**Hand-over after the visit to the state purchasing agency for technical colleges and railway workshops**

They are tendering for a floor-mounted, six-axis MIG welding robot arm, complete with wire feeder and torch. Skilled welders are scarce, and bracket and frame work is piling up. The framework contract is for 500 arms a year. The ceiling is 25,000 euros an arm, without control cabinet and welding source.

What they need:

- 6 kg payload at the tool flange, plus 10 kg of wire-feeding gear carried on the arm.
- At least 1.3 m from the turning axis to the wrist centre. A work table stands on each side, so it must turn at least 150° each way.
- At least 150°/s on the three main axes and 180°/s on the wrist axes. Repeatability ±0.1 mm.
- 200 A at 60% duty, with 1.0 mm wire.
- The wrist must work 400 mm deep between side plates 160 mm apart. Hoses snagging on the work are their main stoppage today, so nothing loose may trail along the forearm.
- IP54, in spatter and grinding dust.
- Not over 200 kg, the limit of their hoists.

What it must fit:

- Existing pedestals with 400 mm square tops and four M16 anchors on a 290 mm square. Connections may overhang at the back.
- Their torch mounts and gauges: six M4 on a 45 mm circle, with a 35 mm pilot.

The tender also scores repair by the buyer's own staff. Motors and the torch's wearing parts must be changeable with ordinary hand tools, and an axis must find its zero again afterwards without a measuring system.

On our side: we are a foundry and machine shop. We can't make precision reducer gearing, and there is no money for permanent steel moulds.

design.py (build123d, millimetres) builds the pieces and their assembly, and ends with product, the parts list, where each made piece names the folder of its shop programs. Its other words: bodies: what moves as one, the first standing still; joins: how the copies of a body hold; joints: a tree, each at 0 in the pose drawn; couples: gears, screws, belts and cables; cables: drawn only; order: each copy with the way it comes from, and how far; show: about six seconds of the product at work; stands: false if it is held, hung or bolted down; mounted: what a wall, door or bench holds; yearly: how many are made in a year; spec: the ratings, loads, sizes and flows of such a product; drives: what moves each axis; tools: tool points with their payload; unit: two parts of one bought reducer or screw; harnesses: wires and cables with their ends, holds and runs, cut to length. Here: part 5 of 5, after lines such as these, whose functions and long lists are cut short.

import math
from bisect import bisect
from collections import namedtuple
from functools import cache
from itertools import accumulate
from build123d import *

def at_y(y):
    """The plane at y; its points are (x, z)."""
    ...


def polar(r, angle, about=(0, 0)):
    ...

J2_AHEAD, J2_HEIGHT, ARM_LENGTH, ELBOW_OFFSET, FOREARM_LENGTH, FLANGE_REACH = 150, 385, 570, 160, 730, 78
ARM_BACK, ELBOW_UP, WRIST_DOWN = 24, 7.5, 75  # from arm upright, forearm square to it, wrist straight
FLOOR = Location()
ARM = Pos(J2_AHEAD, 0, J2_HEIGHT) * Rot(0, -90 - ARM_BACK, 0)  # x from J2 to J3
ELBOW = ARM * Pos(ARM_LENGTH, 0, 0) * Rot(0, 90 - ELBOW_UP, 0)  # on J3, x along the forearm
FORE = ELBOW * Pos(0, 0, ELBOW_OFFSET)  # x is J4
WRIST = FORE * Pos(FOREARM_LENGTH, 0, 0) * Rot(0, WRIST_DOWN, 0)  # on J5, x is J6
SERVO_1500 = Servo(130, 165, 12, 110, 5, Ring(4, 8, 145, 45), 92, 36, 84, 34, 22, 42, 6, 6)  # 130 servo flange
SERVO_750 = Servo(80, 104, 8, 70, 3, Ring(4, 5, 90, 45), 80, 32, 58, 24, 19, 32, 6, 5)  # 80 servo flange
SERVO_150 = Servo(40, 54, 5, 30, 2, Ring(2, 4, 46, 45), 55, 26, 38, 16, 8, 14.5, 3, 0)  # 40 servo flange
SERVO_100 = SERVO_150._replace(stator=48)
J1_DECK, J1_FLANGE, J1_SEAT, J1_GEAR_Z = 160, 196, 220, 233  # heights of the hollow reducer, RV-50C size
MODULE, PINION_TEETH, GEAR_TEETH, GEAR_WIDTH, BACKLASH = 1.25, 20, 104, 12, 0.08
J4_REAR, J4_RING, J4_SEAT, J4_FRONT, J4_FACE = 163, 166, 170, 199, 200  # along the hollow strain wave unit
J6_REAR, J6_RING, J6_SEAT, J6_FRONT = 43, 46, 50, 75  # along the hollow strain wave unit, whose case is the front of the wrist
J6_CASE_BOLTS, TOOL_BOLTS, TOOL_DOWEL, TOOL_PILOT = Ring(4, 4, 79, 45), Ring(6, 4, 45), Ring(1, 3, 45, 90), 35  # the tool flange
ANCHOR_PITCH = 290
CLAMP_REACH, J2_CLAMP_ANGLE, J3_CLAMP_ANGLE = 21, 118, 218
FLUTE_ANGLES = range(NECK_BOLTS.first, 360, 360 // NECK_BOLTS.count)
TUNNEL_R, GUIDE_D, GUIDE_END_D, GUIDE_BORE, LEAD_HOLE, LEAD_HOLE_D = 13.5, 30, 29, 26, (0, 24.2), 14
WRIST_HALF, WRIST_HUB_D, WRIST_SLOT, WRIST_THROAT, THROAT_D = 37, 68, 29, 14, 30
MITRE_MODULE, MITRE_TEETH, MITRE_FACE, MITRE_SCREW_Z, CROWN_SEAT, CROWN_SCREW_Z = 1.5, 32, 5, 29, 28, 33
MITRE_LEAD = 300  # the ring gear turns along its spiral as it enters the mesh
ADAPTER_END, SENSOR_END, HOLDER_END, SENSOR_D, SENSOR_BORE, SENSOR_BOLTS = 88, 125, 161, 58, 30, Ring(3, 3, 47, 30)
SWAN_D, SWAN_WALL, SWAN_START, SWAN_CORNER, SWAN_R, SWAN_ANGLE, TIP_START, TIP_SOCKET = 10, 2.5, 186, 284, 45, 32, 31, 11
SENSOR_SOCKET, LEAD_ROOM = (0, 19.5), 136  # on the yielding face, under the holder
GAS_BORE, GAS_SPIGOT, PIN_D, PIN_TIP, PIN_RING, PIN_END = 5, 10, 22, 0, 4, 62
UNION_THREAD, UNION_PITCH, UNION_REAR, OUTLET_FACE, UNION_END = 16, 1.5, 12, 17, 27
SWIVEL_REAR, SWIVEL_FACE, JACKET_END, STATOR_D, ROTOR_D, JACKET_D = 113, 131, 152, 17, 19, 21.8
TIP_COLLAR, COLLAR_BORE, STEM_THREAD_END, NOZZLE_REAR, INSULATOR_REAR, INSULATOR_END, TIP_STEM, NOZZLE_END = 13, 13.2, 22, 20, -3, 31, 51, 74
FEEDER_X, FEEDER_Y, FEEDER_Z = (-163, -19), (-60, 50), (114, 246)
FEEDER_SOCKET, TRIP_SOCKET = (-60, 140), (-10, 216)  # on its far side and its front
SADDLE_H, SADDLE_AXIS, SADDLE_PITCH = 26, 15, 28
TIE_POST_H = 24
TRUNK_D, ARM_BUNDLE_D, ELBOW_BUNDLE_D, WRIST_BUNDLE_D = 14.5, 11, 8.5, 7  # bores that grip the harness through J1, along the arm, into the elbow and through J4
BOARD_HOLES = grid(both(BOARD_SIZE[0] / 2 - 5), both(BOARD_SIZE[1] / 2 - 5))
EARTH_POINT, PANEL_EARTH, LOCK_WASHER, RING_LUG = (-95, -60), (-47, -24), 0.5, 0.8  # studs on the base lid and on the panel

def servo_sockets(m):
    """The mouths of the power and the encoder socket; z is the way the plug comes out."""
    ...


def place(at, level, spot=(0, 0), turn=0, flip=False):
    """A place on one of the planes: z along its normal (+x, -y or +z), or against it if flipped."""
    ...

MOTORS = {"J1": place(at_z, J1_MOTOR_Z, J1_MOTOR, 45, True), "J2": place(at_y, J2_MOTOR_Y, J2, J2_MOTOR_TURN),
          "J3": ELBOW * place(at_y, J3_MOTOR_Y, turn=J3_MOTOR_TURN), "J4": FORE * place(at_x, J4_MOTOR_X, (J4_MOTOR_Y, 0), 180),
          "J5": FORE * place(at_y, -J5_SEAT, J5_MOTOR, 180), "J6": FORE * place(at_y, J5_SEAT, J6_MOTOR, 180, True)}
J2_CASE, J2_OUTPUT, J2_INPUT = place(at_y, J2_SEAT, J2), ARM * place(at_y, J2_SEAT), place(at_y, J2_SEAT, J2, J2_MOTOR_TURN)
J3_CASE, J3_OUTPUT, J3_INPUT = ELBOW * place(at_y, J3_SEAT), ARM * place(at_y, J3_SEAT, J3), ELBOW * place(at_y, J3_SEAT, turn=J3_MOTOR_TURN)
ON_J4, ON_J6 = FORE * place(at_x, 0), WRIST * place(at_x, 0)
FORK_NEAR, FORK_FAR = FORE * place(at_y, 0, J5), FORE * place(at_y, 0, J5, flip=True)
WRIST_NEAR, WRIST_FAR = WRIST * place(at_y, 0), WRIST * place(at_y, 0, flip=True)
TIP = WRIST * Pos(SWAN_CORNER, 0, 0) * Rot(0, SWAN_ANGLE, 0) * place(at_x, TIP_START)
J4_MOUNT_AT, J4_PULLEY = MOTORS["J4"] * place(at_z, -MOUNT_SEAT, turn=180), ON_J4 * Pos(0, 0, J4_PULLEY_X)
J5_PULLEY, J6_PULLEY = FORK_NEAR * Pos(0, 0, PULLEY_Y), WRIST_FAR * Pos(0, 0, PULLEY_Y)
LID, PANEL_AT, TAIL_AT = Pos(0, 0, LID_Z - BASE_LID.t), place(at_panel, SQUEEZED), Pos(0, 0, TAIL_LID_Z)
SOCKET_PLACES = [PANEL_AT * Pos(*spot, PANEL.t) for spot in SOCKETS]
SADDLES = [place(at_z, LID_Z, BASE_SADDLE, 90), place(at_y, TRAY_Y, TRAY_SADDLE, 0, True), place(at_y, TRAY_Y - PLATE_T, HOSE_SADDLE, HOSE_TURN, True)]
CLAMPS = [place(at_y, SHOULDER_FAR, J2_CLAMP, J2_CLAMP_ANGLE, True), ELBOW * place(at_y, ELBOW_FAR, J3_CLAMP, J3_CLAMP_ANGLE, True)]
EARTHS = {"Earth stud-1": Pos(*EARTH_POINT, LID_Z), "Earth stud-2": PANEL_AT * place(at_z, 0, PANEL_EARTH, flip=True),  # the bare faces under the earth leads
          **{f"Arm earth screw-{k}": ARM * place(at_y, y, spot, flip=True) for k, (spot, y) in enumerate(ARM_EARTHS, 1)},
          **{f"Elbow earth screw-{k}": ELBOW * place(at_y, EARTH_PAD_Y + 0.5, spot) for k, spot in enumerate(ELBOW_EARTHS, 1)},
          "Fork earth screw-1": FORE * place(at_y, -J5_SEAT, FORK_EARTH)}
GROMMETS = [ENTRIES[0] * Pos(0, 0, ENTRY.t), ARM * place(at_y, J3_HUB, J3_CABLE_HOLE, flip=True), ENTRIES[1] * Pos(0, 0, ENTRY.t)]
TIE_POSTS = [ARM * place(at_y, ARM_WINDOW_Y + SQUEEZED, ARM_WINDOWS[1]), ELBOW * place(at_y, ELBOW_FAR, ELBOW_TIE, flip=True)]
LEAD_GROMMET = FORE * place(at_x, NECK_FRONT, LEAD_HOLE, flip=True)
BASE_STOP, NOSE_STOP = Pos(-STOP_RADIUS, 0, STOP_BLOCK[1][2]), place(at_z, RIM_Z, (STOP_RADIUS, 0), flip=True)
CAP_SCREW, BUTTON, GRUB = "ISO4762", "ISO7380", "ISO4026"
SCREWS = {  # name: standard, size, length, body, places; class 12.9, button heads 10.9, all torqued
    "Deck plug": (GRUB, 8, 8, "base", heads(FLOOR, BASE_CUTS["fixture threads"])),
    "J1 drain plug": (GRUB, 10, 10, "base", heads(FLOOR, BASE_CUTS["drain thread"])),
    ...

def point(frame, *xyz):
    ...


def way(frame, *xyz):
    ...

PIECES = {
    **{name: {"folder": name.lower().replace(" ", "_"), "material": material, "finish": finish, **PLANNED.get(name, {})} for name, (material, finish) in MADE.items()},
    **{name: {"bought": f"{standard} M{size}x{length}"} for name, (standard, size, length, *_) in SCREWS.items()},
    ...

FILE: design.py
def copies(*names):
    """Copies by name: a screw's name stands for all its copies, another piece's bare name for its first."""
    out = []
    for name in names:
        out += [f"{name}-{k + 1}" for k in range(len(SCREWS[name][-1]))] if name in SCREWS else [f"{name}-1" if name in PIECES else name]
    return out


def servo(watts, number=1, parts=("Stator", "Rotor", "Brake", "Encoder")):
    return [f"{part} {watts} W-{number}" for part in parts]


def reducer(joint, output="output"):
    return [f"{joint} reducer {part}" for part in ("case", output, "input")]


STILL = ("Stator", "Brake", "Encoder")
FEEDER_PARTS = ["Feeder case", "Feeder drive plate"]
FEEDER_BUSHES, FEEDER_WASHERS = ([f"Feeder {name}-{k}" for k in range(1, 5)] for name in ("bush", "washer"))
STOP_PINS = [("Short stop pin", "Stop block", "Buffer"), ("Short stop pin-2", "Turret", "Buffer-2"), ("J2 stop pin", "Turret", "J2 buffer"), ("J2 stop pin-2", "Turret", "J2 buffer-2"),
             ("Long stop pin", "Elbow", "Buffer-3"), ("Long stop pin-2", "Elbow", "Buffer-4")]
SEALED = {"Deck plug": "Base", "J1 grease plug": "Turret", "Tray screw": "Turret", "J2 grease plug": "Turret", "J3 grease plug": "Elbow", "Fork plug": "Fork",
          "J6 upper grease plug": "Wrist", "J6 lower grease plug": "Wrist", "J1 drain plug": "Base", "J2 drain plug": "Seal cap", "J3 drain plug": "Seal cap-2"}
LOCKED = {"Pinion screw": "Rotor 750 W", "Centre gear screw": "J1 reducer input", "J2 input screw": "Rotor 1500 W", "J3 input screw": "Rotor 750 W-2",
          "J4 shaft screw": "Pulley 40", "J4 pulley screw": "Pulley 81", "J5 shaft screw": "Pulley 23", "J5 pulley screw": "Pulley 30", "J6 shaft screw": "Pulley 23-2",
          "J6 pulley screw": "Pulley 23-3", "Mitre screw": "Mitre pinion", "Crown screw": "Mitre gear", "Guide screw": "Guide bush", "Grip screw": "Torch holder", "Swivel screw": "Torch body",
          "Feeder screw": "Feeder case"}
BODIES = {
    "base": ["Base", "Base lid", "Encoder board", "Connector box", "Panel", "Stop block", "Cable tube", "J1 reducer carrier"],
    "turret": ["Turret", "J1 reducer case", "J1 O-ring", "J1 lip seal", "J1 boot", "Boot clamp", "Boot neck clamp", *servo(750, 1, STILL), "Motor O-ring 70", "Tail lid", "Gauge plate", "Rim plate",
               "Conduit holder-3", "Hose tray", "Hose bracket", "Saddle clamp-2", "Saddle clamp-3", "Saddle cap-2", "Saddle cap-3", "Short stop pin-2", "J2 stop pin", "J2 stop pin-2",
               "Buffer-2", "J2 buffer", "J2 buffer-2", "Cable clamp", "J2 reducer case", "J2 O-ring", *servo(1500, 1, STILL), "Motor O-ring 110"],
    "lower arm": ["Lower arm", "J2 reducer output", "J3 reducer output", "J2 cap", "J3 cap", "Post", "Post-2", "Conduit holder", "Conduit holder-2", "Entry gasket", "Entry gasket-3",
                  "Entry plate", "Blanking plate", "Tie post", "Grommet", "Grommet-2", "Seal cap", "Seal cap-2", "Seal cap O-ring", "Seal cap O-ring-2", "Cap O-ring", "Cap O-ring-2",
                  "Earth lock washer-3", "Earth lock washer-4"],
    "elbow": ["Elbow", "J3 reducer case", "J3 O-ring", *servo(750, 2, STILL), "Motor O-ring 70-2", "Long stop pin", "Long stop pin-2", "Buffer-3", "Buffer-4",
              "Cable clamp-2", "Entry gasket-2", "J4 gasket", "Shim", "Shim-2", "Shelf arm", *FEEDER_BUSHES, *FEEDER_WASHERS, "Earth lock washer-5", "Earth lock washer-6",
              "Entry plate-2", "Elbow grommet", "Tie post-2", "Elbow gasket", "Elbow cover", "J4 reducer case", "J4 O-ring", "J4 lip seal", "J4 belt", *servo(150, 1, STILL),
              "J4 motor mount", "J4 motor cover", "Guide bush", "Guide tube", "Feeder shelf", "Feeder rail", "Feeder rail-2", *FEEDER_PARTS,
              "Feeder stud", "Feeder stud-2", "Gas coupling", "Gas coupling-2", "Water coupling", "Water coupling-2", "Wire inlet", "Feeder outlet", "Feeder collar", "Power pin", "Gas O-ring"],
    "forearm": ["Forearm neck", "J4 reducer output", "J4 hub", "Fork", "Fork dowel", "Fork dowel-2", "Lead grommet", *servo(100, 1, STILL), *servo(150, 2, STILL),
                "Motor plate", "Motor plate-2", "J5 belt", "J6 belt", "J5 reducer case", "Bearing housing", "Wrist bearing outer", "Cheek gasket", "Cheek gasket-2",
                "Near cheek cover", "Far cheek cover", "Wrist cap", "Wrist cap-2", "Earth lock washer-7"],
    "wrist": ["Wrist", "J5 reducer output", "Trunnion", "Trunnion O-ring", "Mitre lip seal", "Wrist bearing inner", "Shaft bearing outer", "Shaft bearing outer-2",
              "J6 reducer case", "J6 O-ring", "Wrist sleeve", "Sleeve O-ring", "Swivel stator"],
    "flange": ["J6 reducer output", "Tool dowel", "Torch adapter", "Shock sensor", "Torch holder", "Torch grip", "Torch body", "Swivel rotor", "Gas O-ring-2", "Swan neck",
               "Swivel jacket", "Torch cap", "Neck key", "Cutting ring", "Neck nut", "Neck sleeve", "Tip holder", "Insulator", "Contact tip", "Nozzle"],
    "J1 input": ["J1 reducer input", "Centre gear"], "J1 rotor": ["Rotor 750 W", "Pinion"],
    "J2 rotor": ["Rotor 1500 W", "J2 reducer input"], "J3 rotor": ["Rotor 750 W-2", "J3 reducer input"],
    "J4 input": ["J4 reducer input", "Pulley 81"], "J4 rotor": ["Rotor 150 W", "Pulley 40"],
    "J5 input": ["J5 reducer input", "Pulley 30"], "J5 rotor": ["Rotor 100 W", "Pulley 23"],
    "J6 input": ["J6 reducer input", "Mitre gear", "Gear shim"], "J6 rotor": ["Rotor 150 W-2", "Pulley 23-2"],
    "mitre shaft": ["Mitre shaft", "Mitre pinion", "Pulley 23-3", "Shaft bearing inner", "Shaft bearing inner-2", "Mitre key", "Mitre key-2", "Mitre circlip", "Pinion shim"]}


def hinge(name, on, moves, frame, limits=None):
    return {"name": name, "type": "hinge", "on": on, "moves": moves, "at": point(frame, 0, 0, 0), "axis": way(frame, 0, 0, 1), **({"range": limits} if limits else {})}


def put(*names, come=None, travel=0):
    return {"put": copies(*names), **({"from": come, "travel": travel} if come else {})}


def onto(frame, *names, travel=40):
    """A step whose pieces come along the frame's z, or from its other side if the travel is negative."""
    return put(*names, come=way(frame, 0, 0, math.copysign(1, travel)), travel=abs(travel))


def drive_in(*names, travel=0):
    return [onto(SCREWS[name][-1][0], name, travel=travel or SCREWS[name][2] + (16 if SCREWS[name][0] == GRUB else 2)) for name in names]


def group(name, *stages):
    return {"group": name, "steps": list(stages)}


NEAR = place(at_y, 0)
ORDER = [
    put("Base"), *drive_in("Deck plug", "J1 drain plug"), onto(FLOOR, "Cable tube", travel=60), onto(FLOOR, "Tube O-ring", "Drain O-ring", travel=100),
    put("Stop block", come=[-1, 0, 0], travel=40), *drive_in("Stop block screw"), onto(FLOOR, "Short stop pin"), onto(FLOOR, "Buffer"),
    group("J1 gearing", put(*reducer("J1", "carrier")), onto(FLOOR, "J1 O-ring"), onto(FLOOR, "Centre gear"), *drive_in("Centre gear screw")),
    group("turret", put("Turret"), onto(NOSE_STOP, "Short stop pin-2"), onto(NEAR, "J2 stop pin", "J2 stop pin-2"),
          onto(FLOOR, "J1 lip seal", travel=-50), onto(FLOOR, "@J1 gearing", travel=-50), *drive_in("J1 case screw")),
    onto(FLOOR, "@turret", travel=110), *drive_in("J1 carrier screw", "J1 grease plug"),
    put("Box gasket", come=[-1, 0, 0], travel=40), put("Connector box", come=[-1, 0, 0], travel=40), *drive_in("Box screw"),
    # The trunk comes tested, with the boot on it. Its tail is let down the cable tube, and is fixed to panel and lid before these close and the boot is clamped.
    group("panel", put("Panel"), onto(PANEL_AT, "Earth stud-2"), onto(PANEL_AT, "Earth lock washer-2", travel=-20), onto(PANEL_AT, "Earth nut-2", travel=-20),
          *(onto(PANEL_AT, f"Socket-{k}", f"Socket latch-{k}", f"Plug hood-{k}") for k in (1, 2)), *drive_in("Socket screw")),
    onto(PANEL_AT, "Panel gasket"), onto(PANEL_AT, "@panel"), *drive_in("Panel screw"),
    group("lid", put("Base lid"), onto(FLOOR, *(f"Standoff-{k + 1}" for k in range(len(BOARD_HOLES))), "Earth stud", travel=-20),
          onto(FLOOR, "Lid gasket", "Encoder board", "Saddle clamp", "Earth lock washer"), *drive_in("Board screw"), onto(FLOOR, "Earth nut", "Saddle cap"), *drive_in("Base saddle screw")),
    onto(FLOOR, "@lid", travel=-50), *drive_in("Lid screw"),
    group("boot", put("J1 boot"), onto(FLOOR, "Boot clamp", travel=90), onto(FLOOR, "Boot neck clamp")), {**put("@boot"), "path": [[0, 0, 48], [-18, 6, 0], [0, 0, 200]]},
    group("tray", put("Hose tray"), onto(NEAR, "Hose bracket"), *drive_in("Bracket screw")), onto(FLOOR, "@tray", travel=240), *drive_in("Tray screw"),
    onto(FLOOR, "Saddle clamp-2", "Saddle clamp-3", travel=30), onto(NEAR, "Saddle cap-2", "Saddle cap-3", travel=-30), *drive_in("Tray saddle screw"),
    group("J1 motor", put(*servo(750)), onto(MOTORS["J1"], "Motor O-ring 70"), onto(MOTORS["J1"], "Pinion"), *drive_in("Pinion screw")),
    onto(FLOOR, "@J1 motor", travel=200), *drive_in("J1 motor screw"),
    onto(NOSE_STOP, "Buffer-2"), onto(NEAR, "J2 buffer", "J2 buffer-2"),
    group("tail", put("Tail lid"), onto(FLOOR, "Gauge plate", travel=-20), *drive_in("Gauge screw")),
    onto(FLOOR, "@tail"), onto(NEAR, "Rim plate"), *drive_in("Tail lid screw", "Rim plate screw"), onto(NEAR, "Conduit holder-3"), *drive_in("Rim holder screw"),
    group("J2 gearing", put(*reducer("J2")), onto(NEAR, "J2 O-ring", travel=-40)), onto(NEAR, "@J2 gearing", travel=90), *drive_in("J2 case screw", "J2 grease plug"),
    group("J2 motor", put(*servo(1500)), onto(NEAR, "Motor O-ring 110", travel=50)), onto(NEAR, "@J2 motor", travel=-160), *drive_in("J2 motor screw", "J2 input screw"),
    *(group(f"{j} seal", put(f"Seal cap-{k}"), onto(NEAR, f"Seal cap O-ring-{k}"), *drive_in(f"{j} drain plug")) for k, j in enumerate(("J2", "J3"), 1)), onto(NEAR, "@J2 seal"),
    group("lower arm", put("Lower arm"), onto(NEAR, "Earth lock washer-3", "Earth lock washer-4", travel=-70)),
    onto(NEAR, "@lower arm", travel=60), *drive_in("J2 hub screw"),
    group("J3 gearing", put(*reducer("J3")), onto(NEAR, "J3 O-ring", travel=-40)),
    group("J3 motor", put(*servo(750, 2)), onto(NEAR, "Motor O-ring 70-2")),
    group("J4 gearing", put(*reducer("J4")), onto(ON_J4, "J4 O-ring", travel=-40), onto(ON_J4, "Pulley 81", travel=-20), *drive_in("J4 pulley screw")),
    group("J4 motor", put(*servo(150)), onto(ON_J4, "J4 motor mount"), *drive_in("J4 motor screw", travel=115), onto(ON_J4, "Pulley 40"), *drive_in("J4 shaft screw")),
    group("elbow", put("Elbow"), onto(NEAR, "Long stop pin", "Long stop pin-2"), onto(NEAR, "@J3 gearing", travel=60), *drive_in("J3 case screw", "J3 grease plug"),
          onto(NEAR, "@J3 motor", travel=-80), *drive_in("J3 motor screw", "J3 input screw"),
          onto(NEAR, "@J3 seal"), onto(NEAR, "Buffer-3", "Buffer-4"),
          onto(ON_J4, "@J4 gearing", travel=70), *drive_in("J4 case screw"), onto(ON_J4, "J4 lip seal"), onto(ON_J4, "J4 hub", travel=70), *drive_in("J4 hub screw"),
          onto(NEAR, "Shim", "Shim-2", travel=-20), onto(NEAR, "@J4 motor", travel=-60), {**put("J4 belt"), "in_place": "threaded"}, *drive_in("J4 mount screw")),
    onto(NEAR, "@elbow", travel=-60), *drive_in("J3 hub screw"), onto(NEAR, "Earth lock washer-5", "Earth lock washer-6"), onto(NEAR, "Tie post-2", travel=-20),
    # The small plugs of trunk and arm harness pass the bare holes of plates and castings, and are mated at the upper window. Split grommets and hinged clamps follow.
    *drive_in("Arm earth screw", travel=70), onto(NEAR, "Entry gasket", "Entry gasket-2", "Entry gasket-3", travel=-20), onto(NEAR, "Entry plate", "Entry plate-2", travel=-20),
    group("blank", put("Blanking plate"), onto(NEAR, "Tie post")), onto(NEAR, "@blank", travel=-45), *drive_in("Window screw", "Entry screw", "Blanking screw"),
    onto(NEAR, "Grommet", "Grommet-2", "Elbow grommet", "Cable clamp", "Cable clamp-2", travel=-15), *drive_in("J2 clamp screw", "J3 clamp screw"),
    group("J2 cap", put("J2 cap"), onto(NEAR, "Cap O-ring", travel=-20)), group("J3 cap", put("J3 cap"), onto(NEAR, "Cap O-ring-2", travel=-20)),
    onto(NEAR, "@J2 cap", travel=80), onto(NEAR, "@J3 cap", travel=80), onto(NEAR, "Post", "Post-2", travel=60), onto(NEAR, "Conduit holder", "Conduit holder-2"), *drive_in("Post screw"),
    onto(ON_J4, "Forearm neck"),
    *({**put(f"Neck screw-{k}"), "path": [way(FORE, 34, 0, 0), way(FORE, 0, *polar(30, angle))]} for k, angle in enumerate(FLUTE_ANGLES, 1)), onto(ON_J4, "Fork dowel", "Fork dowel-2"),
    # The wrist harness's motor plugs pass the fork's bare lead hole one by one; its split grommet follows, and its tail goes down the neck ahead of the fork.
    group("fork", put("Fork"), onto(NEAR, "Earth lock washer-7"), onto(LEAD_GROMMET, "Lead grommet"), *drive_in("Fork earth screw")),
    onto(ON_J4, "@fork"), *drive_in("Fork screw", "Fork plug", "Elbow earth screw"),
    group("guide", put("Guide bush"), onto(ON_J4, "Guide tube"), *drive_in("Guide screw")), onto(ON_J4, "@guide", travel=-450), *drive_in("Bush screw"),
    group("wrist", put("Wrist"), onto(ON_J6, "Wrist sleeve", travel=70), onto(ON_J6, "Sleeve O-ring")), onto(ON_J6, "@wrist", travel=100),
    group("J5 gearing", put(*reducer("J5")), onto(NEAR, "Pulley 30"), *drive_in("J5 pulley screw")), onto(NEAR, "@J5 gearing"), *drive_in("J5 case screw", "J5 output screw"),
    # Each bearing is pressed on by its inner ring, and its outer ring slides into its bore.
    group("mitre shaft", put("Mitre shaft"), onto(NEAR, "Shaft bearing outer-2", "Shaft bearing inner-2")),
    group("trunnion", put("Trunnion"), onto(WRIST_FAR, "Wrist bearing outer", "Wrist bearing inner"), onto(NEAR, "Mitre lip seal", "Trunnion O-ring"),
          onto(WRIST_FAR, "@mitre shaft"), onto(NEAR, "Shaft bearing outer", "Shaft bearing inner"), onto(NEAR, "Pinion shim"),
          {**put("Mitre key"), "path": [way(WRIST_FAR, 3, 0, 0), way(WRIST_FAR, 0, 0, -20)]}, put("Mitre key-2", come=way(WRIST_FAR, 1, 0, 0), travel=10),
          onto(NEAR, "Mitre pinion"), onto(NEAR, "Mitre circlip"), onto(WRIST_FAR, "Pulley 23-3"), *drive_in("Mitre screw", "J6 pulley screw")),
    onto(WRIST_FAR, "@trunnion", travel=50), *drive_in("Trunnion screw"),
    onto(WRIST_FAR, "Bearing housing"), *drive_in("Housing screw"),
    group("J6 gearing", put(*reducer("J6")), onto(ON_J6, "J6 O-ring", "Gear shim", travel=-30), onto(ON_J6, "Mitre gear", travel=-30), *drive_in("Crown screw")),
    {**onto(ON_J6, "@J6 gearing", travel=70), "lead": MITRE_LEAD, "at": point(ON_J6, 0, 0, 0)}, *drive_in("J6 case screw", "J6 upper grease plug", "J6 lower grease plug"),
    group("J6 motor", put(*servo(150, 2)), onto(WRIST_FAR, "Motor plate-2"), *drive_in("J6 motor screw", travel=110), onto(WRIST_FAR, "Pulley 23-2"), *drive_in("J6 shaft screw")),
    {**put("@J6 motor"), "path": [way(FORE, 12, 0, 0), way(FORE, 0, 120, 0)]}, {**put("J6 belt"), "in_place": "threaded"}, *drive_in("J6 plate screw"),
    group("J5 motor", put(*servo(100)), onto(NEAR, "Motor plate"), *drive_in("J5 motor screw", travel=110), onto(NEAR, "Pulley 23"), *drive_in("J5 shaft screw")),
    onto(NEAR, "@J5 motor", travel=120), {**put("J5 belt"), "in_place": "threaded"}, *drive_in("J5 plate screw"),
    onto(NEAR, "Hatch gasket", "J4 gasket", travel=-40), onto(NEAR, "Hatch", travel=-40), *drive_in("Hatch screw"),
    onto(NEAR, "Elbow gasket", "Cheek gasket"), onto(WRIST_FAR, "Cheek gasket-2"), onto(NEAR, "Elbow cover", "Near cheek cover"), onto(WRIST_FAR, "J4 motor cover", "Far cheek cover"),
    *drive_in("Elbow cover screw", "Near cover screw", "J4 cover screw", "Far cover screw"), onto(NEAR, "Wrist cap"), onto(WRIST_FAR, "Wrist cap-2"),
    onto(ELBOW, "Feeder shelf"), onto(ELBOW, "Shelf arm"), *drive_in("Shelf screw"), onto(ELBOW, *FEEDER_BUSHES, travel=-15), onto(ELBOW, "Feeder rail", "Feeder rail-2"),
    group("feeder", put(*FEEDER_PARTS), *drive_in("Drive plate screw"), onto(ON_J4, "Feeder outlet", "Feeder collar"),
          onto(ON_J4, "Feeder stud", "Feeder stud-2", "Gas coupling", "Water coupling", travel=60), onto(ON_J4, "Gas coupling-2", "Water coupling-2", "Wire inlet", travel=-80)),
    onto(ON_J4, "@feeder", travel=-60), onto(ELBOW, *FEEDER_WASHERS, travel=-15), *drive_in("Feeder screw", travel=60),
    # The adapter lies on its front while the oiled dowel is pressed down to the anvil, so no fitting force passes the J6 bearing.
    group("adapter", put("Torch adapter"), onto(ON_J6, "Tool dowel", travel=-20)),
    onto(ON_J6, "@adapter"), *drive_in("Tool screw"), onto(ON_J6, "Shock sensor"), *drive_in("Sensor screw", travel=50),
    # With the wrist straight, the made-up cable is threaded from the flange, pin first; the pin enters the feeder's outlet as the torch seats.
    group("power pin", put("Power pin"), onto(ON_J4, "Gas O-ring", travel=-20)), {**put("@power pin"), "path": [way(FORE, 620, 0, 0), way(FORE, 0, 0, -80)]},
    # The cap rides on the neck, and is screwed home after a spanner has tightened the union nut.
    group("swan neck", put("Swan neck"), {**put("Neck sleeve"), "along": "Swan neck-1"}, *(onto(ON_J6, name, travel=-60) for name in ("Torch cap", "Neck nut", "Cutting ring"))),
    group("torch body", put("Torch body"), put("Neck key", come=way(ON_J6, 1, 0, 0), travel=15)),
    # Holder and grip wait on the cable while two spanners tighten the body on the swivel and its set screw locks it.
    group("torch", put("Swivel rotor", "Swivel stator", "Swivel jacket"), onto(ON_J6, "Gas O-ring-2"), onto(ON_J6, "@torch body"), *drive_in("Swivel screw"),
          onto(ON_J6, "Torch grip", travel=-90), onto(ON_J6, "Torch holder", travel=-60), *drive_in("Grip screw"), onto(ON_J6, "@swan neck"),
          onto(TIP, "Tip holder"), onto(TIP, "Insulator", travel=60), onto(TIP, "Contact tip"), onto(TIP, "Nozzle", travel=70)),
    onto(ON_J6, "@torch", travel=70), *drive_in("Holder screw")]

# Supply rails, all from the controller's cabinet, which holds the six servo drives, the brake and feeder outputs and the stop circuit that cuts the drives:
#   200 V three-phase, one drive a motor, by the power socket: J2 9 A on two contacts a phase; J1 and J3 4.2 A; J4 and J6 1.3 A; J5 1.1 A; three times that for seconds
#   24 V, one output a brake, with one return: J2 0.9 A, J1 and J3 0.45 A by the power socket; J4 to J6 0.3 A by the signal socket; without it the brakes hold
#   24 V for the feeder's motor, 3.3 A, and its gas valve, 0.3 A, by the signal socket and the feeder's control socket
#   5 V 0.6 A by the signal socket, fused on the encoder board; each encoder's RS-485 pair goes back the same way to its drive
#   3.6 V from the board's lithium cell, which keeps the turn counts while the cabinet is off
#   earth by the power socket, to the base, the panel, the castings of lower arm, elbow and fork, and each motor's frame; the screens are earthed at the board's screws
#   the shock sensor's closed contact goes by swivel, torch cable, feeder and signal socket to the stop circuit
#   welding current and gas come from the welding source in one coaxial lead, 15 across, which the conduit holders take; the wire's conduit hangs free to the feeder's inlet
MOTOR_NETS, MOTOR_COLOURS = ["U{}", "V{}", "W{}", "PE", "BRAKE{}", "BRAKE_0V"], ["red", "white", "black", "green-yellow", "brown", "blue"]
ENCODER_NETS, ENCODER_COLOURS = ["+5V", "GND", "DATA{}+", "DATA{}-", "VBAT", "GND", "SCREEN"], ["red", "black", "blue", "violet", "orange", "grey", "white"]  # the last is the sleeved drain wire
SIGNAL_NETS = ["+5V_IN", "GND", *(net.format(axis) for axis in range(1, 7) for net in ENCODER_NETS[2:4]), "SCREEN"]
SIGNAL_COLOURS = ENCODER_COLOURS[:2] + ENCODER_COLOURS[2:4] * 6 + ENCODER_COLOURS[-1:]
TRIP = [("TRIP+", "brown"), ("TRIP-", "blue")]
FEEDER_WIRES = [("FEED+", "0.5 mm2 PTFE red", 3.3), ("FEED-", "0.5 mm2 PTFE black", 3.3), ("GAS+", "AWG26 PTFE orange", 0.3), ("GAS-", "AWG26 PTFE grey", 0.3),
                *((net, f"AWG26 PTFE {colour}", 0.05) for net, colour in TRIP)]
WIRED = {  # axis: motor, watts, copy, phase wire, its amps, brake wire, its amps
    1: (SERVO_750, 750, 1, "0.75 mm2", 4.2, "AWG22", 0.45), 2: (SERVO_1500, 1500, 1, "0.75 mm2", 4.5, "AWG22", 0.9), 3: (SERVO_750, 750, 2, "0.75 mm2", 4.2, "AWG22", 0.45),
    4: (SERVO_150, 150, 1, "AWG26", 1.3, "AWG26", 0.3), 5: (SERVO_100, 100, 1, "AWG26", 1.1, "AWG26", 0.3), 6: (SERVO_150, 150, 2, "AWG26", 1.3, "AWG26", 0.3)}
TURRET_AXES, ARM_AXES, WRIST_AXES, BOND = (1, 2), (3, 4), (5, 6), "1.5 mm2 PTFE 600 V green-yellow"


def motor_ends(axes, **when):
    ends = {}
    for axis in axes:
        m, watts, number = WIRED[axis][:3]
        plugs = [("M17 7", "Brake"), ("M12 8", "Encoder")] if m.end_screw else [("Micro-Fit 2x3", "Encoder"), ("JST PHD 2x4", "Encoder")]
        for name, (plug, part), mouth in zip(("motor", "encoder"), plugs, servo_sockets(m)):
            at = MOTORS[f"J{axis}"] * mouth.location
            ends[f"{name}{axis}"] = {"on": f"{part} {watts} W-{number}", "by": plug, "at": point(at, 0, 0, 0), "out": way(at, 0, 0, 1), "row": way(at, 0, 1, 0),
                                     "keyed": "the axis number on a sleeve", **when}
    return ends


def panel_end(number):
    at = SOCKET_PLACES[number - 1]
    return {"on": f"Plug hood-{number}", "drawn": f"Socket-{number}", "by": "heavy-duty 26", "at": point(at, 0, 0, -10), "out": way(at, 0, 0, -1), "amps": 10,
            "keyed": "coding pins", "fitted_in_place": True}  # contact 26 is the earth terminal


def earth_end(copy, *out):
    at = EARTHS[copy]
    return {"on": copy, "by": "ring M4", "at": point(at, 0, 0, LOCK_WASHER), "out": way(at, *out, 0), "row": way(at, 0, 0, 1), "after": copy}

# Two axes share a power and a signal plug. The trunk parts from the arm's harness inside the lower arm, and this from the wrist's behind the elbow cover.
POWER_PLUG, SIGNAL_PLUG, PARTING_X = "Micro-Fit 2x6", "Micro-Fit 2x7", 295
IN_ARM = {name: (plug, ARM * Pos(PARTING_X, y, z) * Rot(0, 90, 0)) for name, plug, y, z in (
    ("arm power", POWER_PLUG, -108, 28), ("fore power", POWER_PLUG, -108, 56), ("arm signal", SIGNAL_PLUG, -122, 28), ("fore signal", SIGNAL_PLUG, -122, 56), ("feed", "Micro-Fit 2x3", -115, 80))}
IN_ELBOW = {name: (plug, ELBOW * Pos(x, -62, ELBOW_OFFSET)) for name, plug, x in (("wrist power", POWER_PLUG, 115), ("wrist signal", SIGNAL_PLUG, 140))}


def inline_ends(plugs, link, other, up, after):
    return {name: {"by": plug, "mates": f"{other}.{name}", "body": link, "at": point(at, 0, 0, 0), "out": way(at, 0, 0, up), "row": way(at, 1, 0, 0),
                   "keyed": "the axis numbers on a sleeve", "after": after} for name, (plug, at) in plugs.items()}


def contacts(end, count=len(MOTOR_NETS), before=0):
    return [f"{end}.{before + pin}" for pin in range(1, count + 1)]


def base_contacts(axis):
    return [*contacts("power", 3, 3 * axis - 3), "earths.1", f"power.{21 + axis}" if axis < 4 else f"signal.{11 + axis}", "returns.1"]


def second(axis, end):
    """Whether the axis takes the second half of a plug that two share."""
    return end in IN_ARM | IN_ELBOW and axis % 2 == 0


def motor_contacts(axis, end):
    return contacts(end, before=len(MOTOR_NETS) * second(axis, end))


def stages(axis):
    """The power and the signal plug at which the axis leaves each harness, from the trunk on."""
    return [*((f"{name} power", f"{name} signal") for name in ([], ["arm"], ["fore", "wrist"])[(axis - 1) // 2]), (f"motor{axis}", f"encoder{axis}")]


def motor_wires(axis, starts, ends):
    phase, phase_amps, brake, brake_amps = WIRED[axis][3:]
    sizes = [(phase, phase_amps)] * 3 + [("1.5 mm2" if axis == 2 else phase, 0)] + [(brake, brake_amps)] * 2
    return [[net.format(axis), start, end, f"{size} PTFE 600 V {colour}", amps] for start, end, net, colour, (size, amps) in zip(starts, ends, MOTOR_NETS, MOTOR_COLOURS, sizes)]


def encoder_cable(axis, *ends):
    before = [len(ENCODER_NETS) * second(axis, end) for end in ends]
    return {"kind": "7x0.08 screened robot cable, three twisted pairs and drain wire", "d": 3.2, "from": ends[0], "to": ends[1],
            "cores": [[net.format(axis), *(str(k + pin) for k in before), colour, 0.1] for pin, (net, colour) in enumerate(zip(ENCODER_NETS, ENCODER_COLOURS), 1)]}


def hold(frame, at, along, **by):
    return {**by, "at": point(frame, *at), "along": way(frame, *along)}


def via(frame, *points):
    return [point(frame, *p) for p in points]


def sheathed(*run):
    """In a closed, spatter-proof polyurethane sleeve, which boot and grommets seal on; glue-lined shrink parts close its ends and breakouts."""
    return {"via": list(run), "cover": "sleeve"}


def onward(axes, stage, *wires):
    """The wires and cables of a harness that takes these axes on from the one before."""
    legs = [(axis, *zip(*stages(axis)[stage - 1:stage + 1])) for axis in axes]
    return {"wires": [*wires, *(wire for axis, power, _ in legs for wire in motor_wires(axis, *(motor_contacts(axis, end) for end in power)))],
            "cables": [encoder_cable(axis, *signal) for axis, _, signal in legs]}


def closed_by(frame, at, along, copy):
    return hold(frame, at, along, by=copy, after=copy)


TRUNK_HARNESS = {
    "name": "Trunk", "after": "Box screw-1",
    "ends": {"power": panel_end(1), "signal": panel_end(2), "board": {"board": "Encoder board-1", "ref": "J7", "after": "Lid screw-1"},
             **{name: {"by": "splice", "at": [-235, y, 72], "along": [1, 0, 0]} for name, y in (("earths", -45), ("returns", 25))},
             "earth": earth_end("Earth stud-1", -0.6, 0.8), "panel earth": earth_end("Earth stud-2", 0, -1), "arm earth": earth_end("Arm earth screw-1", 1, 0),
             **{f"board{axis}": {"board": "Encoder board-1", "ref": f"J{axis}", "keyed": "numbered sleeves and stepped lengths", "after": "Lid screw-1"} for axis in WIRED},
             **motor_ends(TURRET_AXES, after="J2 input screw-1"), **inline_ends(IN_ARM, "lower arm", "Arm", -1, "Tie post-2")},
    "holds": {"inlet": hold(FLOOR, (-165, -12, 55), (1, 0, -0.2)), "signals": hold(FLOOR, (-55, 64, 52), (-1, 0, 0)), "trunk": hold(FLOOR, (-80, 0, 22), (1, 0, 0)),
              "lid": closed_by(SADDLES[0], (0, 0, SADDLE_AXIS), (0, -1, 0), "Saddle cap-1"), "tray": closed_by(SADDLES[1], (0, 0, SADDLE_AXIS), (0, -1, 0), "Saddle cap-2"),
              "turret": hold(FLOOR, (12, 35, 440), (0.3, 0.8, 0.5)), "shoulder": closed_by(CLAMPS[0], (CLAMP_REACH, 0, 6), (0, 0, -1), "Cable clamp-1"),
              "arm foot": closed_by(GROMMETS[0], (0, 0, -2), (0, 0, -1), "Grommet-1"), "parting": hold(ARM, (212, -116, 38), (1, 0, 0.1))},
    "runs": [["power", 140, "inlet", 100, "trunk", 25, "lid"], sheathed("lid", 375, [-5, 0, 45], [5, 0, 130], [0, 0, 260], "tray"), ["inlet", 100, [-125, -25, 25], "earth"],
             ["signal", 150, "inlet"], ["signal", 330, [-160, 25, 95], [-60, 80, 90], "board"], ["earths", 85, "inlet"], ["returns", 90, "inlet"], ["panel earth", 150, [-240, 40, 60], "inlet"],
             *([f"board{axis}", 38 + 16 * axis, "signals"] for axis in WIRED), ["signals", 145, [-95, 60, 45], [-118, 30, 32], "trunk"],
             sheathed("tray", 120, "turret", 150, [45, 80, 475], [85, 78, 487], "shoulder"),
             sheathed("turret", 150, [35, 85, 425], [48, 122, 402], [33, 138, 396], "motor1"), ["turret", 150, [22, 85, 440], [38, 122, 424], [20, 128, 424], "encoder1"],
             sheathed("turret", 120, [5, 85, 470], "motor2"), ["turret", 150, [16, 95, 466], [38, 142, 450], "encoder2"],
             sheathed("shoulder", 450, *via(ARM, (140, -12, 0), (205, -30, -20), (275, -10, -15), (285, 35, 15), (235, 20, 30), (190, -35, 28)), "arm foot", 67, "parting"),
             *(["parting", length, name] for name, length in zip(IN_ARM, (80, 85, 80, 85, 95))), ["parting", 95, *via(ARM, (235, -130, 34), (212, -140, 30)), "arm earth"]],
    "wires": [*(["PE", "earths.1", end, BOND] for end in ("power.26", "earth.1", "panel earth.1", "arm earth.1")),
              ["BRAKE_0V", "power.25", "returns.1", "0.75 mm2 PTFE 600 V blue", 2.7],
              *(wire for axis in WIRED for wire in motor_wires(axis, base_contacts(axis), motor_contacts(axis, stages(axis)[0][0]))),
              *motor_wires(2, contacts("power", 3, 18), contacts("motor2")),
              *([net, f"signal.{17 + pin}", f"feed.{pin}", kind, amps] for pin, (net, kind, amps) in enumerate(FEEDER_WIRES, 1))],
    "cables": [*(encoder_cable(axis, f"board{axis}", stages(axis)[0][1]) for axis in WIRED),
               {"kind": "15x0.14 screened cable, seven twisted pairs and drain wire", "d": 6.8, "from": "signal", "to": "board",
                "cores": [[net, "26" if net == "SCREEN" else str(pin), str(pin), colour, 0.6 if pin < 3 else 0.05] for pin, (net, colour) in enumerate(zip(SIGNAL_NETS, SIGNAL_COLOURS), 1)]}]}
ARM_HARNESS = {
    "name": "Arm", "after": "Tie post-2",
    "ends": {**inline_ends(IN_ARM, "lower arm", "Trunk", 1, "Tie post-2"), "arm earth": earth_end("Arm earth screw-2", -1, 0), "elbow earth": earth_end("Elbow earth screw-1", -0.7, -0.7),
             "feeder": {"on": "Feeder case-1", "by": "M17 7", "at": point(ELBOW, FEEDER_SOCKET[0], FEEDER_Y[1] + 8, FEEDER_SOCKET[1]), "out": way(ELBOW, 0, 1, 0),
                        "exit": way(ELBOW, 0, 0, -1), "after": "Feeder screw-1"},
             **motor_ends(ARM_AXES), **inline_ends(IN_ELBOW, "elbow", "Wrist", -1, "Bush screw-1")},
    "holds": {"parting": hold(ARM, (380, -111, 45), (1, 0.1, 0)), "arm head": closed_by(GROMMETS[1], (0, 0, -2), (0, 0, 1), "Grommet-2"),
              "elbow": closed_by(CLAMPS[1], (CLAMP_REACH, 0, 6), (0, 0, 1), "Cable clamp-2"), "J3": hold(CLAMPS[1], (CLAMP_REACH, 0, 22), (0, 0, 1)),
              "arm tie": hold(TIE_POSTS[0], (0, 0, TIE_POST_H + 6), (1, 0, 0), tie="Tie post-1", after="Tie post-1"), "elbow tie": hold(TIE_POSTS[1], (0, 0, TIE_POST_H + 5), (1, 0, 0), tie="Tie post-2"),
              "web": closed_by(GROMMETS[2], (0, 0, -2), (0, 0, -1), "Elbow grommet-1"), "J4": hold(ELBOW, (122, -2, 104), (-0.3, 0, 1))},
    "runs": [*([name, length, "parting"] for name, length in zip(IN_ARM, (85, 85, 85, 85, 90))), ["arm earth", 80, *via(ARM, (378, -134, 46), (357, -124, 45)), "parting"],
             sheathed("parting", 30.5, "arm tie", 106, *via(ARM, (465, -106, 30)), "arm head"),
             sheathed("arm head", 285, *via(ARM, (465, -42, 28), (418, -35, 52), (415, -22, 98), (470, -8, 90)), "elbow", 16, "J3"),
             sheathed("J3", 90, *via(ELBOW, (-105, 78, -68)), "motor3"), ["J3", 120, *via(ELBOW, (-80, 85, -72), (-92, 118, -58)), "encoder3"],
             sheathed("J3", 150, *via(ELBOW, (-72, 76, -20), (-50, 62, 50)), "elbow tie", 145, *via(ELBOW, (85, 62, 58)), "web", 80, *via(ELBOW, (120, -2, 70)), "J4"),
             sheathed("elbow tie", 120, "feeder"),
             ["J4", 109, *via(ELBOW, (105, 30, 150)), "motor4"], ["J4", 104, *via(ELBOW, (102, 26, 142)), "encoder4"],
             ["J4", 85, "wrist power"], ["J4", 90, "wrist signal"], ["J4", 104, *via(ELBOW, (145, -54, 138)), "elbow earth"]],
    **onward(ARM_AXES + WRIST_AXES, 1, ["PE", "arm earth.1", "elbow earth.1", BOND], *([net, f"feed.{pin}", f"feeder.{pin}", kind, amps] for pin, (net, kind, amps) in enumerate(FEEDER_WIRES, 1)))}
WRIST_HARNESS = {
    "name": "Wrist", "after": "Earth lock washer-7",
    "ends": {**inline_ends(IN_ELBOW, "elbow", "Arm", 1, "Bush screw-1"), **motor_ends(WRIST_AXES),
             "elbow earth": earth_end("Elbow earth screw-2", -0.7, 0.7), "fork earth": earth_end("Fork earth screw-1", 1, 0.1)},
    "holds": {"split": hold(FORE, (84, -38, 26), (-0.9, 0.45, 0)), "guide": hold(FORE, (120, 0, (GUIDE_D + WRIST_BUNDLE_D) / 2), (1, 0, 0), tie="Guide tube-1", after="Bush screw-1"),
              "fork": closed_by(LEAD_GROMMET, (0, 0, -2), (0, 0, -1), "Lead grommet-1")},
    "runs": [["wrist power", 55, "split"], ["wrist signal", 75, "split"], ["elbow earth", 98, "split"],
             ["split", 100, *via(FORE, (68, -14, 26)), "guide", 362, *via(FORE, (200, 0, 20), (330, 0, 29)), "fork"],
             *(["fork", 150, *via(FORE, (498, -22, 14), (535, y, 11), (550, -14, 26)), end] for end, y in (("motor5", -24), ("encoder5", -30))),
             ["fork", 135, *via(FORE, (498, -28, 10), (540, -33, 9), (551, -42, 22)), "fork earth"],
             ["fork", 105, *via(FORE, (490, 14, 20), (498, 22, 34)), "motor6"], ["fork", 150, *via(FORE, (490, 12, 20), (497, 28, 16), (499, 37, 38), (499, 20, 60)), "encoder6"]],
    **onward(WRIST_AXES, 2, ["PE", "elbow earth.1", "fork earth.1", BOND])}


def cable_end(on, frame, z, out, pins):
    return {"on": on, "by": "lead", "at": point(frame, 0, 0, z), "out": way(frame, 0, 0, out), "pins": {str(k + 1): point(frame, *polar(6, 360 * k / pins), z) for k in range(pins)}}


def trip_lead(name, after, start, end, *run):
    return {"name": name, "after": after, "ends": {"lead": start, "plug": end}, "runs": [sheathed("lead", *run, "plug")],
            "wires": [[net, f"lead.{pin}", f"plug.{pin}", f"AWG24 PTFE {colour}", 0.05] for pin, (net, colour) in enumerate(TRIP, 1)]}


ROPES = 10
TORCH_HARNESS = {  # thin copper ropes for 250 A at 60% duty round the hose that carries gas and wire, and the shock sensor's pair; ropes and hose are crimped into both end fittings
    "name": "Torch", "after": "Holder screw-1",
    "ends": {"pin": cable_end("Power pin-1", ON_J4, PIN_END, 1, ROPES + 2), "swivel": cable_end("Swivel stator-1", ON_J6, SWIVEL_REAR, -1, ROPES + 2)},
    "runs": [{"via": ["pin", 792, *via(FORE, (250, 0, 0), (480, 0, 0), (580, 0, -12), (690, 0, 18)), *via(WRIST, (30, 0, 0)), "swivel"], "cover": "sleeve"}],
    "wires": [*(["WELD", f"pin.{pin}", f"swivel.{pin}", "4 mm2 PTFE flex black", 19.4] for pin in range(1, ROPES + 1)),
              *([net, f"pin.{pin}", f"swivel.{pin}", f"AWG24 PTFE {colour}", 0.05] for pin, (net, colour) in enumerate(TRIP, ROPES + 1))],
    "cables": [{"kind": "black PU hose with wire liner", "d": 5.5, "from": "pin", "to": "swivel"}]}
SENSOR_LEAD = trip_lead(
    "Sensor lead", "Shock sensor-1",
    {"on": "Swivel jacket-1", "by": "lead", "at": point(ON_J6, JACKET_D / 2, 0, SWIVEL_FACE - 1), "out": way(ON_J6, 0.6, -0.8, 0), "row": way(ON_J6, 0, 0, 1), "pitch": 1.3},
    {"on": "Shock sensor-1", "by": "JST PH 2", "at": point(ON_J6, *SENSOR_SOCKET, SENSOR_END), "out": way(ON_J6, 0, 0, 1), "row": way(ON_J6, 1, 0, 0)},
    76, *via(ON_J6, *((*polar(14.5, angle), SWIVEL_FACE + 1) for angle in (300, 240, 180, 130))))
FEEDER_LEAD = trip_lead(
    "Trip lead", "Holder screw-1",
    {"on": "Power pin-1", "by": "lead", "at": point(ON_J4, 0, PIN_D / 2, UNION_END + 5), "out": way(ON_J4, 0, 1, 0), "row": way(ON_J4, 1, 0, 0), "pitch": 1.3},
    {"on": "Feeder case-1", "by": "M8 3", "at": point(ELBOW, FEEDER_X[1], *TRIP_SOCKET), "out": way(ELBOW, 1, 0, 0)}, 60)

LINER = [(ON_J6, SWIVEL_REAR), (ON_J6, SWAN_CORNER - 13), (TIP, 13 - TIP_START), (TIP, TIP_STEM - 6)]  # the hose's steel liner leads the wire on to the contact tip

SEAMS = [  # J1 to J6, seconds, welding: a straight seam on each of two tables, with the torch at a constant angle
    ((77, -14, -26, -31, 15, 34), 0.8, False), ((77, -20.5, -34.5, -31, 25, 34), 0.3, False),
    ((62, -14.5, -40, -25, 31, 17), 0.7, True), ((46, -15, -40, -16, 36, -4), 0.7, True),
    ((-10, -2, -18, 25, 15, -70), 0.6, False), ((-98, -15, -40, -16, 36, -4), 0.8, False),
    ((-82, -14.5, -40, -25, 31, 17), 0.7, True), ((-67, -20.5, -34.5, -31, 25, 34), 0.7, True), ((0, 0, 0, 0, 0, 0), 0.9, False)]

J1_RATIO, J2_RATIO, J3_RATIO, J4_RATIO, J5_RATIO, J6_RATIO = 32.54, 164, 149, 50, 100, 50
product = {
    "name": "Six-axis arc welding robot",
    "yearly": 500,
    "pieces": PIECES,
    "bodies": {name: copies(*members, *(s for s in SCREWS if SCREWS[s][3] == name)) for name, members in BODIES.items()},
    "joins": [[*copies(a, b), how] for a, b, how in (
        ("J1 lip seal", "Turret", "press"), ("J4 lip seal", "Elbow", "press"), ("Cable tube", "Base", "press"),
        ("Cap O-ring", "J2 cap", "press"), ("Cap O-ring", "Lower arm", "press"), ("Cap O-ring-2", "J3 cap", "press"), ("Cap O-ring-2", "Lower arm", "press"),
        *(pair for pin, seat, buffer in STOP_PINS for pair in ((pin, seat, "press"), (buffer, pin, "press"))),
        ("J1 boot", "Turret", "press"), ("Boot clamp", "J1 boot", "crimp"), ("Boot neck clamp", "J1 boot", "crimp"),
        ("Mitre lip seal", "Trunnion", "press"), ("Mitre circlip", "Mitre shaft", "snap"),
        ("Grommet", "Entry plate", "press"), ("Grommet-2", "Lower arm", "press"), ("Elbow grommet", "Entry plate-2", "press"), ("Lead grommet", "Fork", "press"),
        ("Guide tube", "Guide bush", "press"), ("Fork dowel", "Forearm neck", "press"), ("Fork dowel-2", "Forearm neck", "press"),
        ("Wrist bearing inner", "Trunnion", "press"), ("Shaft bearing inner", "Mitre shaft", "press"), ("Shaft bearing inner-2", "Mitre shaft", "press"),
        ("Wrist cap", "Near cheek cover", "glue"), ("Wrist cap-2", "Far cheek cover", "glue"),
        ("Wrist sleeve", "Wrist", "press"), ("Tool dowel", "Torch adapter", "press"),
        ("Neck key", "Torch body", "press"), ("Cutting ring", "Swan neck", "crimp"), ("Neck sleeve", "Swan neck", "press"),
        *((copy, seat, "glue") for name, seat in (SEALED | LOCKED).items() for copy in copies(name)),  # thread sealant and medium threadlocker, which a key undoes
        ("Earth stud", "Base lid", "press"), ("Earth stud-2", "Panel", "press"), *((f"Standoff-{k + 1}", "Base lid", "press") for k in range(len(BOARD_HOLES))))],
    "joints": [
        hinge("J1", "base", "turret", Pos(0, 0, J1_FLANGE), [-170, 170]),
        hinge("J2", "turret", "lower arm", J2_CASE, [-155 - ARM_BACK, 90 - ARM_BACK]),
        hinge("J3", "lower arm", "elbow", J3_CASE, [-85 - ELBOW_UP, 150 - ELBOW_UP]),
        hinge("J4", "elbow", "forearm", ON_J4 * Pos(0, 0, J4_FRONT), [-190, 190]),
        hinge("J5", "forearm", "wrist", FORK_NEAR, [WRIST_DOWN - 130, WRIST_DOWN + 105]),
        hinge("J6", "wrist", "flange", ON_J6 * Pos(0, 0, J6_FRONT), [-360, 360]),
        hinge("J1 input", "turret", "J1 input", Pos(0, 0, J1_GEAR_Z)), hinge("J4 input", "elbow", "J4 input", J4_PULLEY),
        hinge("J5 input", "forearm", "J5 input", J5_PULLEY), hinge("J6 input", "wrist", "J6 input", ON_J6 * Pos(0, 0, CROWN_SEAT)),
        hinge("mitre shaft", "wrist", "mitre shaft", WRIST_FAR * Pos(0, 0, WRIST_HALF)),
        *(hinge(f"{j} rotor", on, f"{j} rotor", MOTORS[j]) for j, on in zip(MOTORS, ("turret", "turret", "elbow", "elbow", "forearm", "forearm")))],
    "couples": [
        {"follows": "J1 input", "drive": "J1", "ratio": -J1_RATIO, "between": copies("J1 reducer input", "J1 reducer carrier"), "unit": True},
        {"follows": "J1 rotor", "drive": "J1 input", "ratio": GEAR_TEETH / PINION_TEETH, "between": copies("Pinion", "Centre gear")},
        {"follows": "J2 rotor", "drive": "J2", "ratio": J2_RATIO, "between": copies("J2 reducer input", "J2 reducer output"), "unit": True},
        {"follows": "J3 rotor", "drive": "J3", "ratio": -J3_RATIO, "between": copies("J3 reducer input", "J3 reducer output"), "unit": True},
        {"follows": "J4 input", "drive": "J4", "ratio": -J4_RATIO, "between": copies("J4 reducer input", "J4 reducer output"), "unit": True},
        {"follows": "J4 rotor", "drive": "J4 input", "between": copies("Pulley 40", "Pulley 81"), "belt": "J4 belt-1"},
        {"follows": "J5 input", "drive": "J5", "ratio": -J5_RATIO, "between": copies("J5 reducer input", "J5 reducer output"), "unit": True},
        {"follows": "J5 rotor", "drive": "J5 input", "between": copies("Pulley 23", "Pulley 30"), "belt": "J5 belt-1"},
        {"follows": "J6 input", "drive": "J6", "ratio": -J6_RATIO, "between": copies("J6 reducer input", "J6 reducer output"), "unit": True},
        {"follows": "mitre shaft", "drive": "J6 input", "ratio": -1, "between": copies("Mitre pinion", "Mitre gear")},
        {"follows": "J6 rotor", "drive": "mitre shaft", "between": ["Pulley 23-2", "Pulley 23-3"], "belt": "J6 belt-1"}],
    # No rating exceeds what the reducer bears, nor motor x ratio x efficiency: 0.8 at J1 to J3; with belt, seals and grease drag 0.62 at J4 and J5, and 0.5 at J6.
    "drives": [{"joint": j, "by": servo(watts, number)[:2], "rated": rated, "peak": peak, "speed": speed, "brake": True, **({"with": "J5"} if j == "J6" else {})}
               for j, watts, number, rated, peak, speed in (("J1", 750, 1, 313, 940, 171), ("J2", 1500, 1, 412, 1029, 171), ("J3", 750, 2, 167, 412, 171),
                                                           ("J4", 150, 1, 30, 48, 294), ("J5", 100, 1, 16, 34, 206), ("J6", 150, 2, 11, 23, 520))],
    "tools": [{"on": "J6 reducer output-1", "at": point(ON_J6, 0, 0, FLANGE_REACH), "payload_kg": 6}],
    "order": ORDER,
    "cables": [{"d": 3, "finish": "steel", "through": [["flange", point(at, 0, 0, z), way(at, 0, 0, 1)] for at, z in LINER]}],
    "harnesses": [TRUNK_HARNESS, ARM_HARNESS, WRIST_HARNESS, TORCH_HARNESS, SENSOR_LEAD, FEEDER_LEAD],
    "show": [{"move": dict(zip(MOTORS, angles)), "seconds": seconds, "steady": welding} for angles, seconds, welding in SEAMS],
    "spec": {"grams": 171000,
             "mates": [["Base-1", f"holes {ANCHOR_PITCH}"], ["J6 reducer output-1", f"PCD {TOOL_BOLTS.pcd}"]],
             "loads": [{"on": "Torch adapter-1", "newtons": 60, "way": [0, 0, -1]}, {"on": "Feeder case-1", "newtons": 100, "way": [0, 0, -1]}], "ip": 54,
             "flows": [{"of": "argon", "bar": 0.2, "in": point(ON_J6, 0, 0, SWIVEL_REAR + 1), "out": point(TIP, 0, 0, NOZZLE_END - 1), "bore": 1}]},
    "stands": False, "mounted": ["Base-1"]}
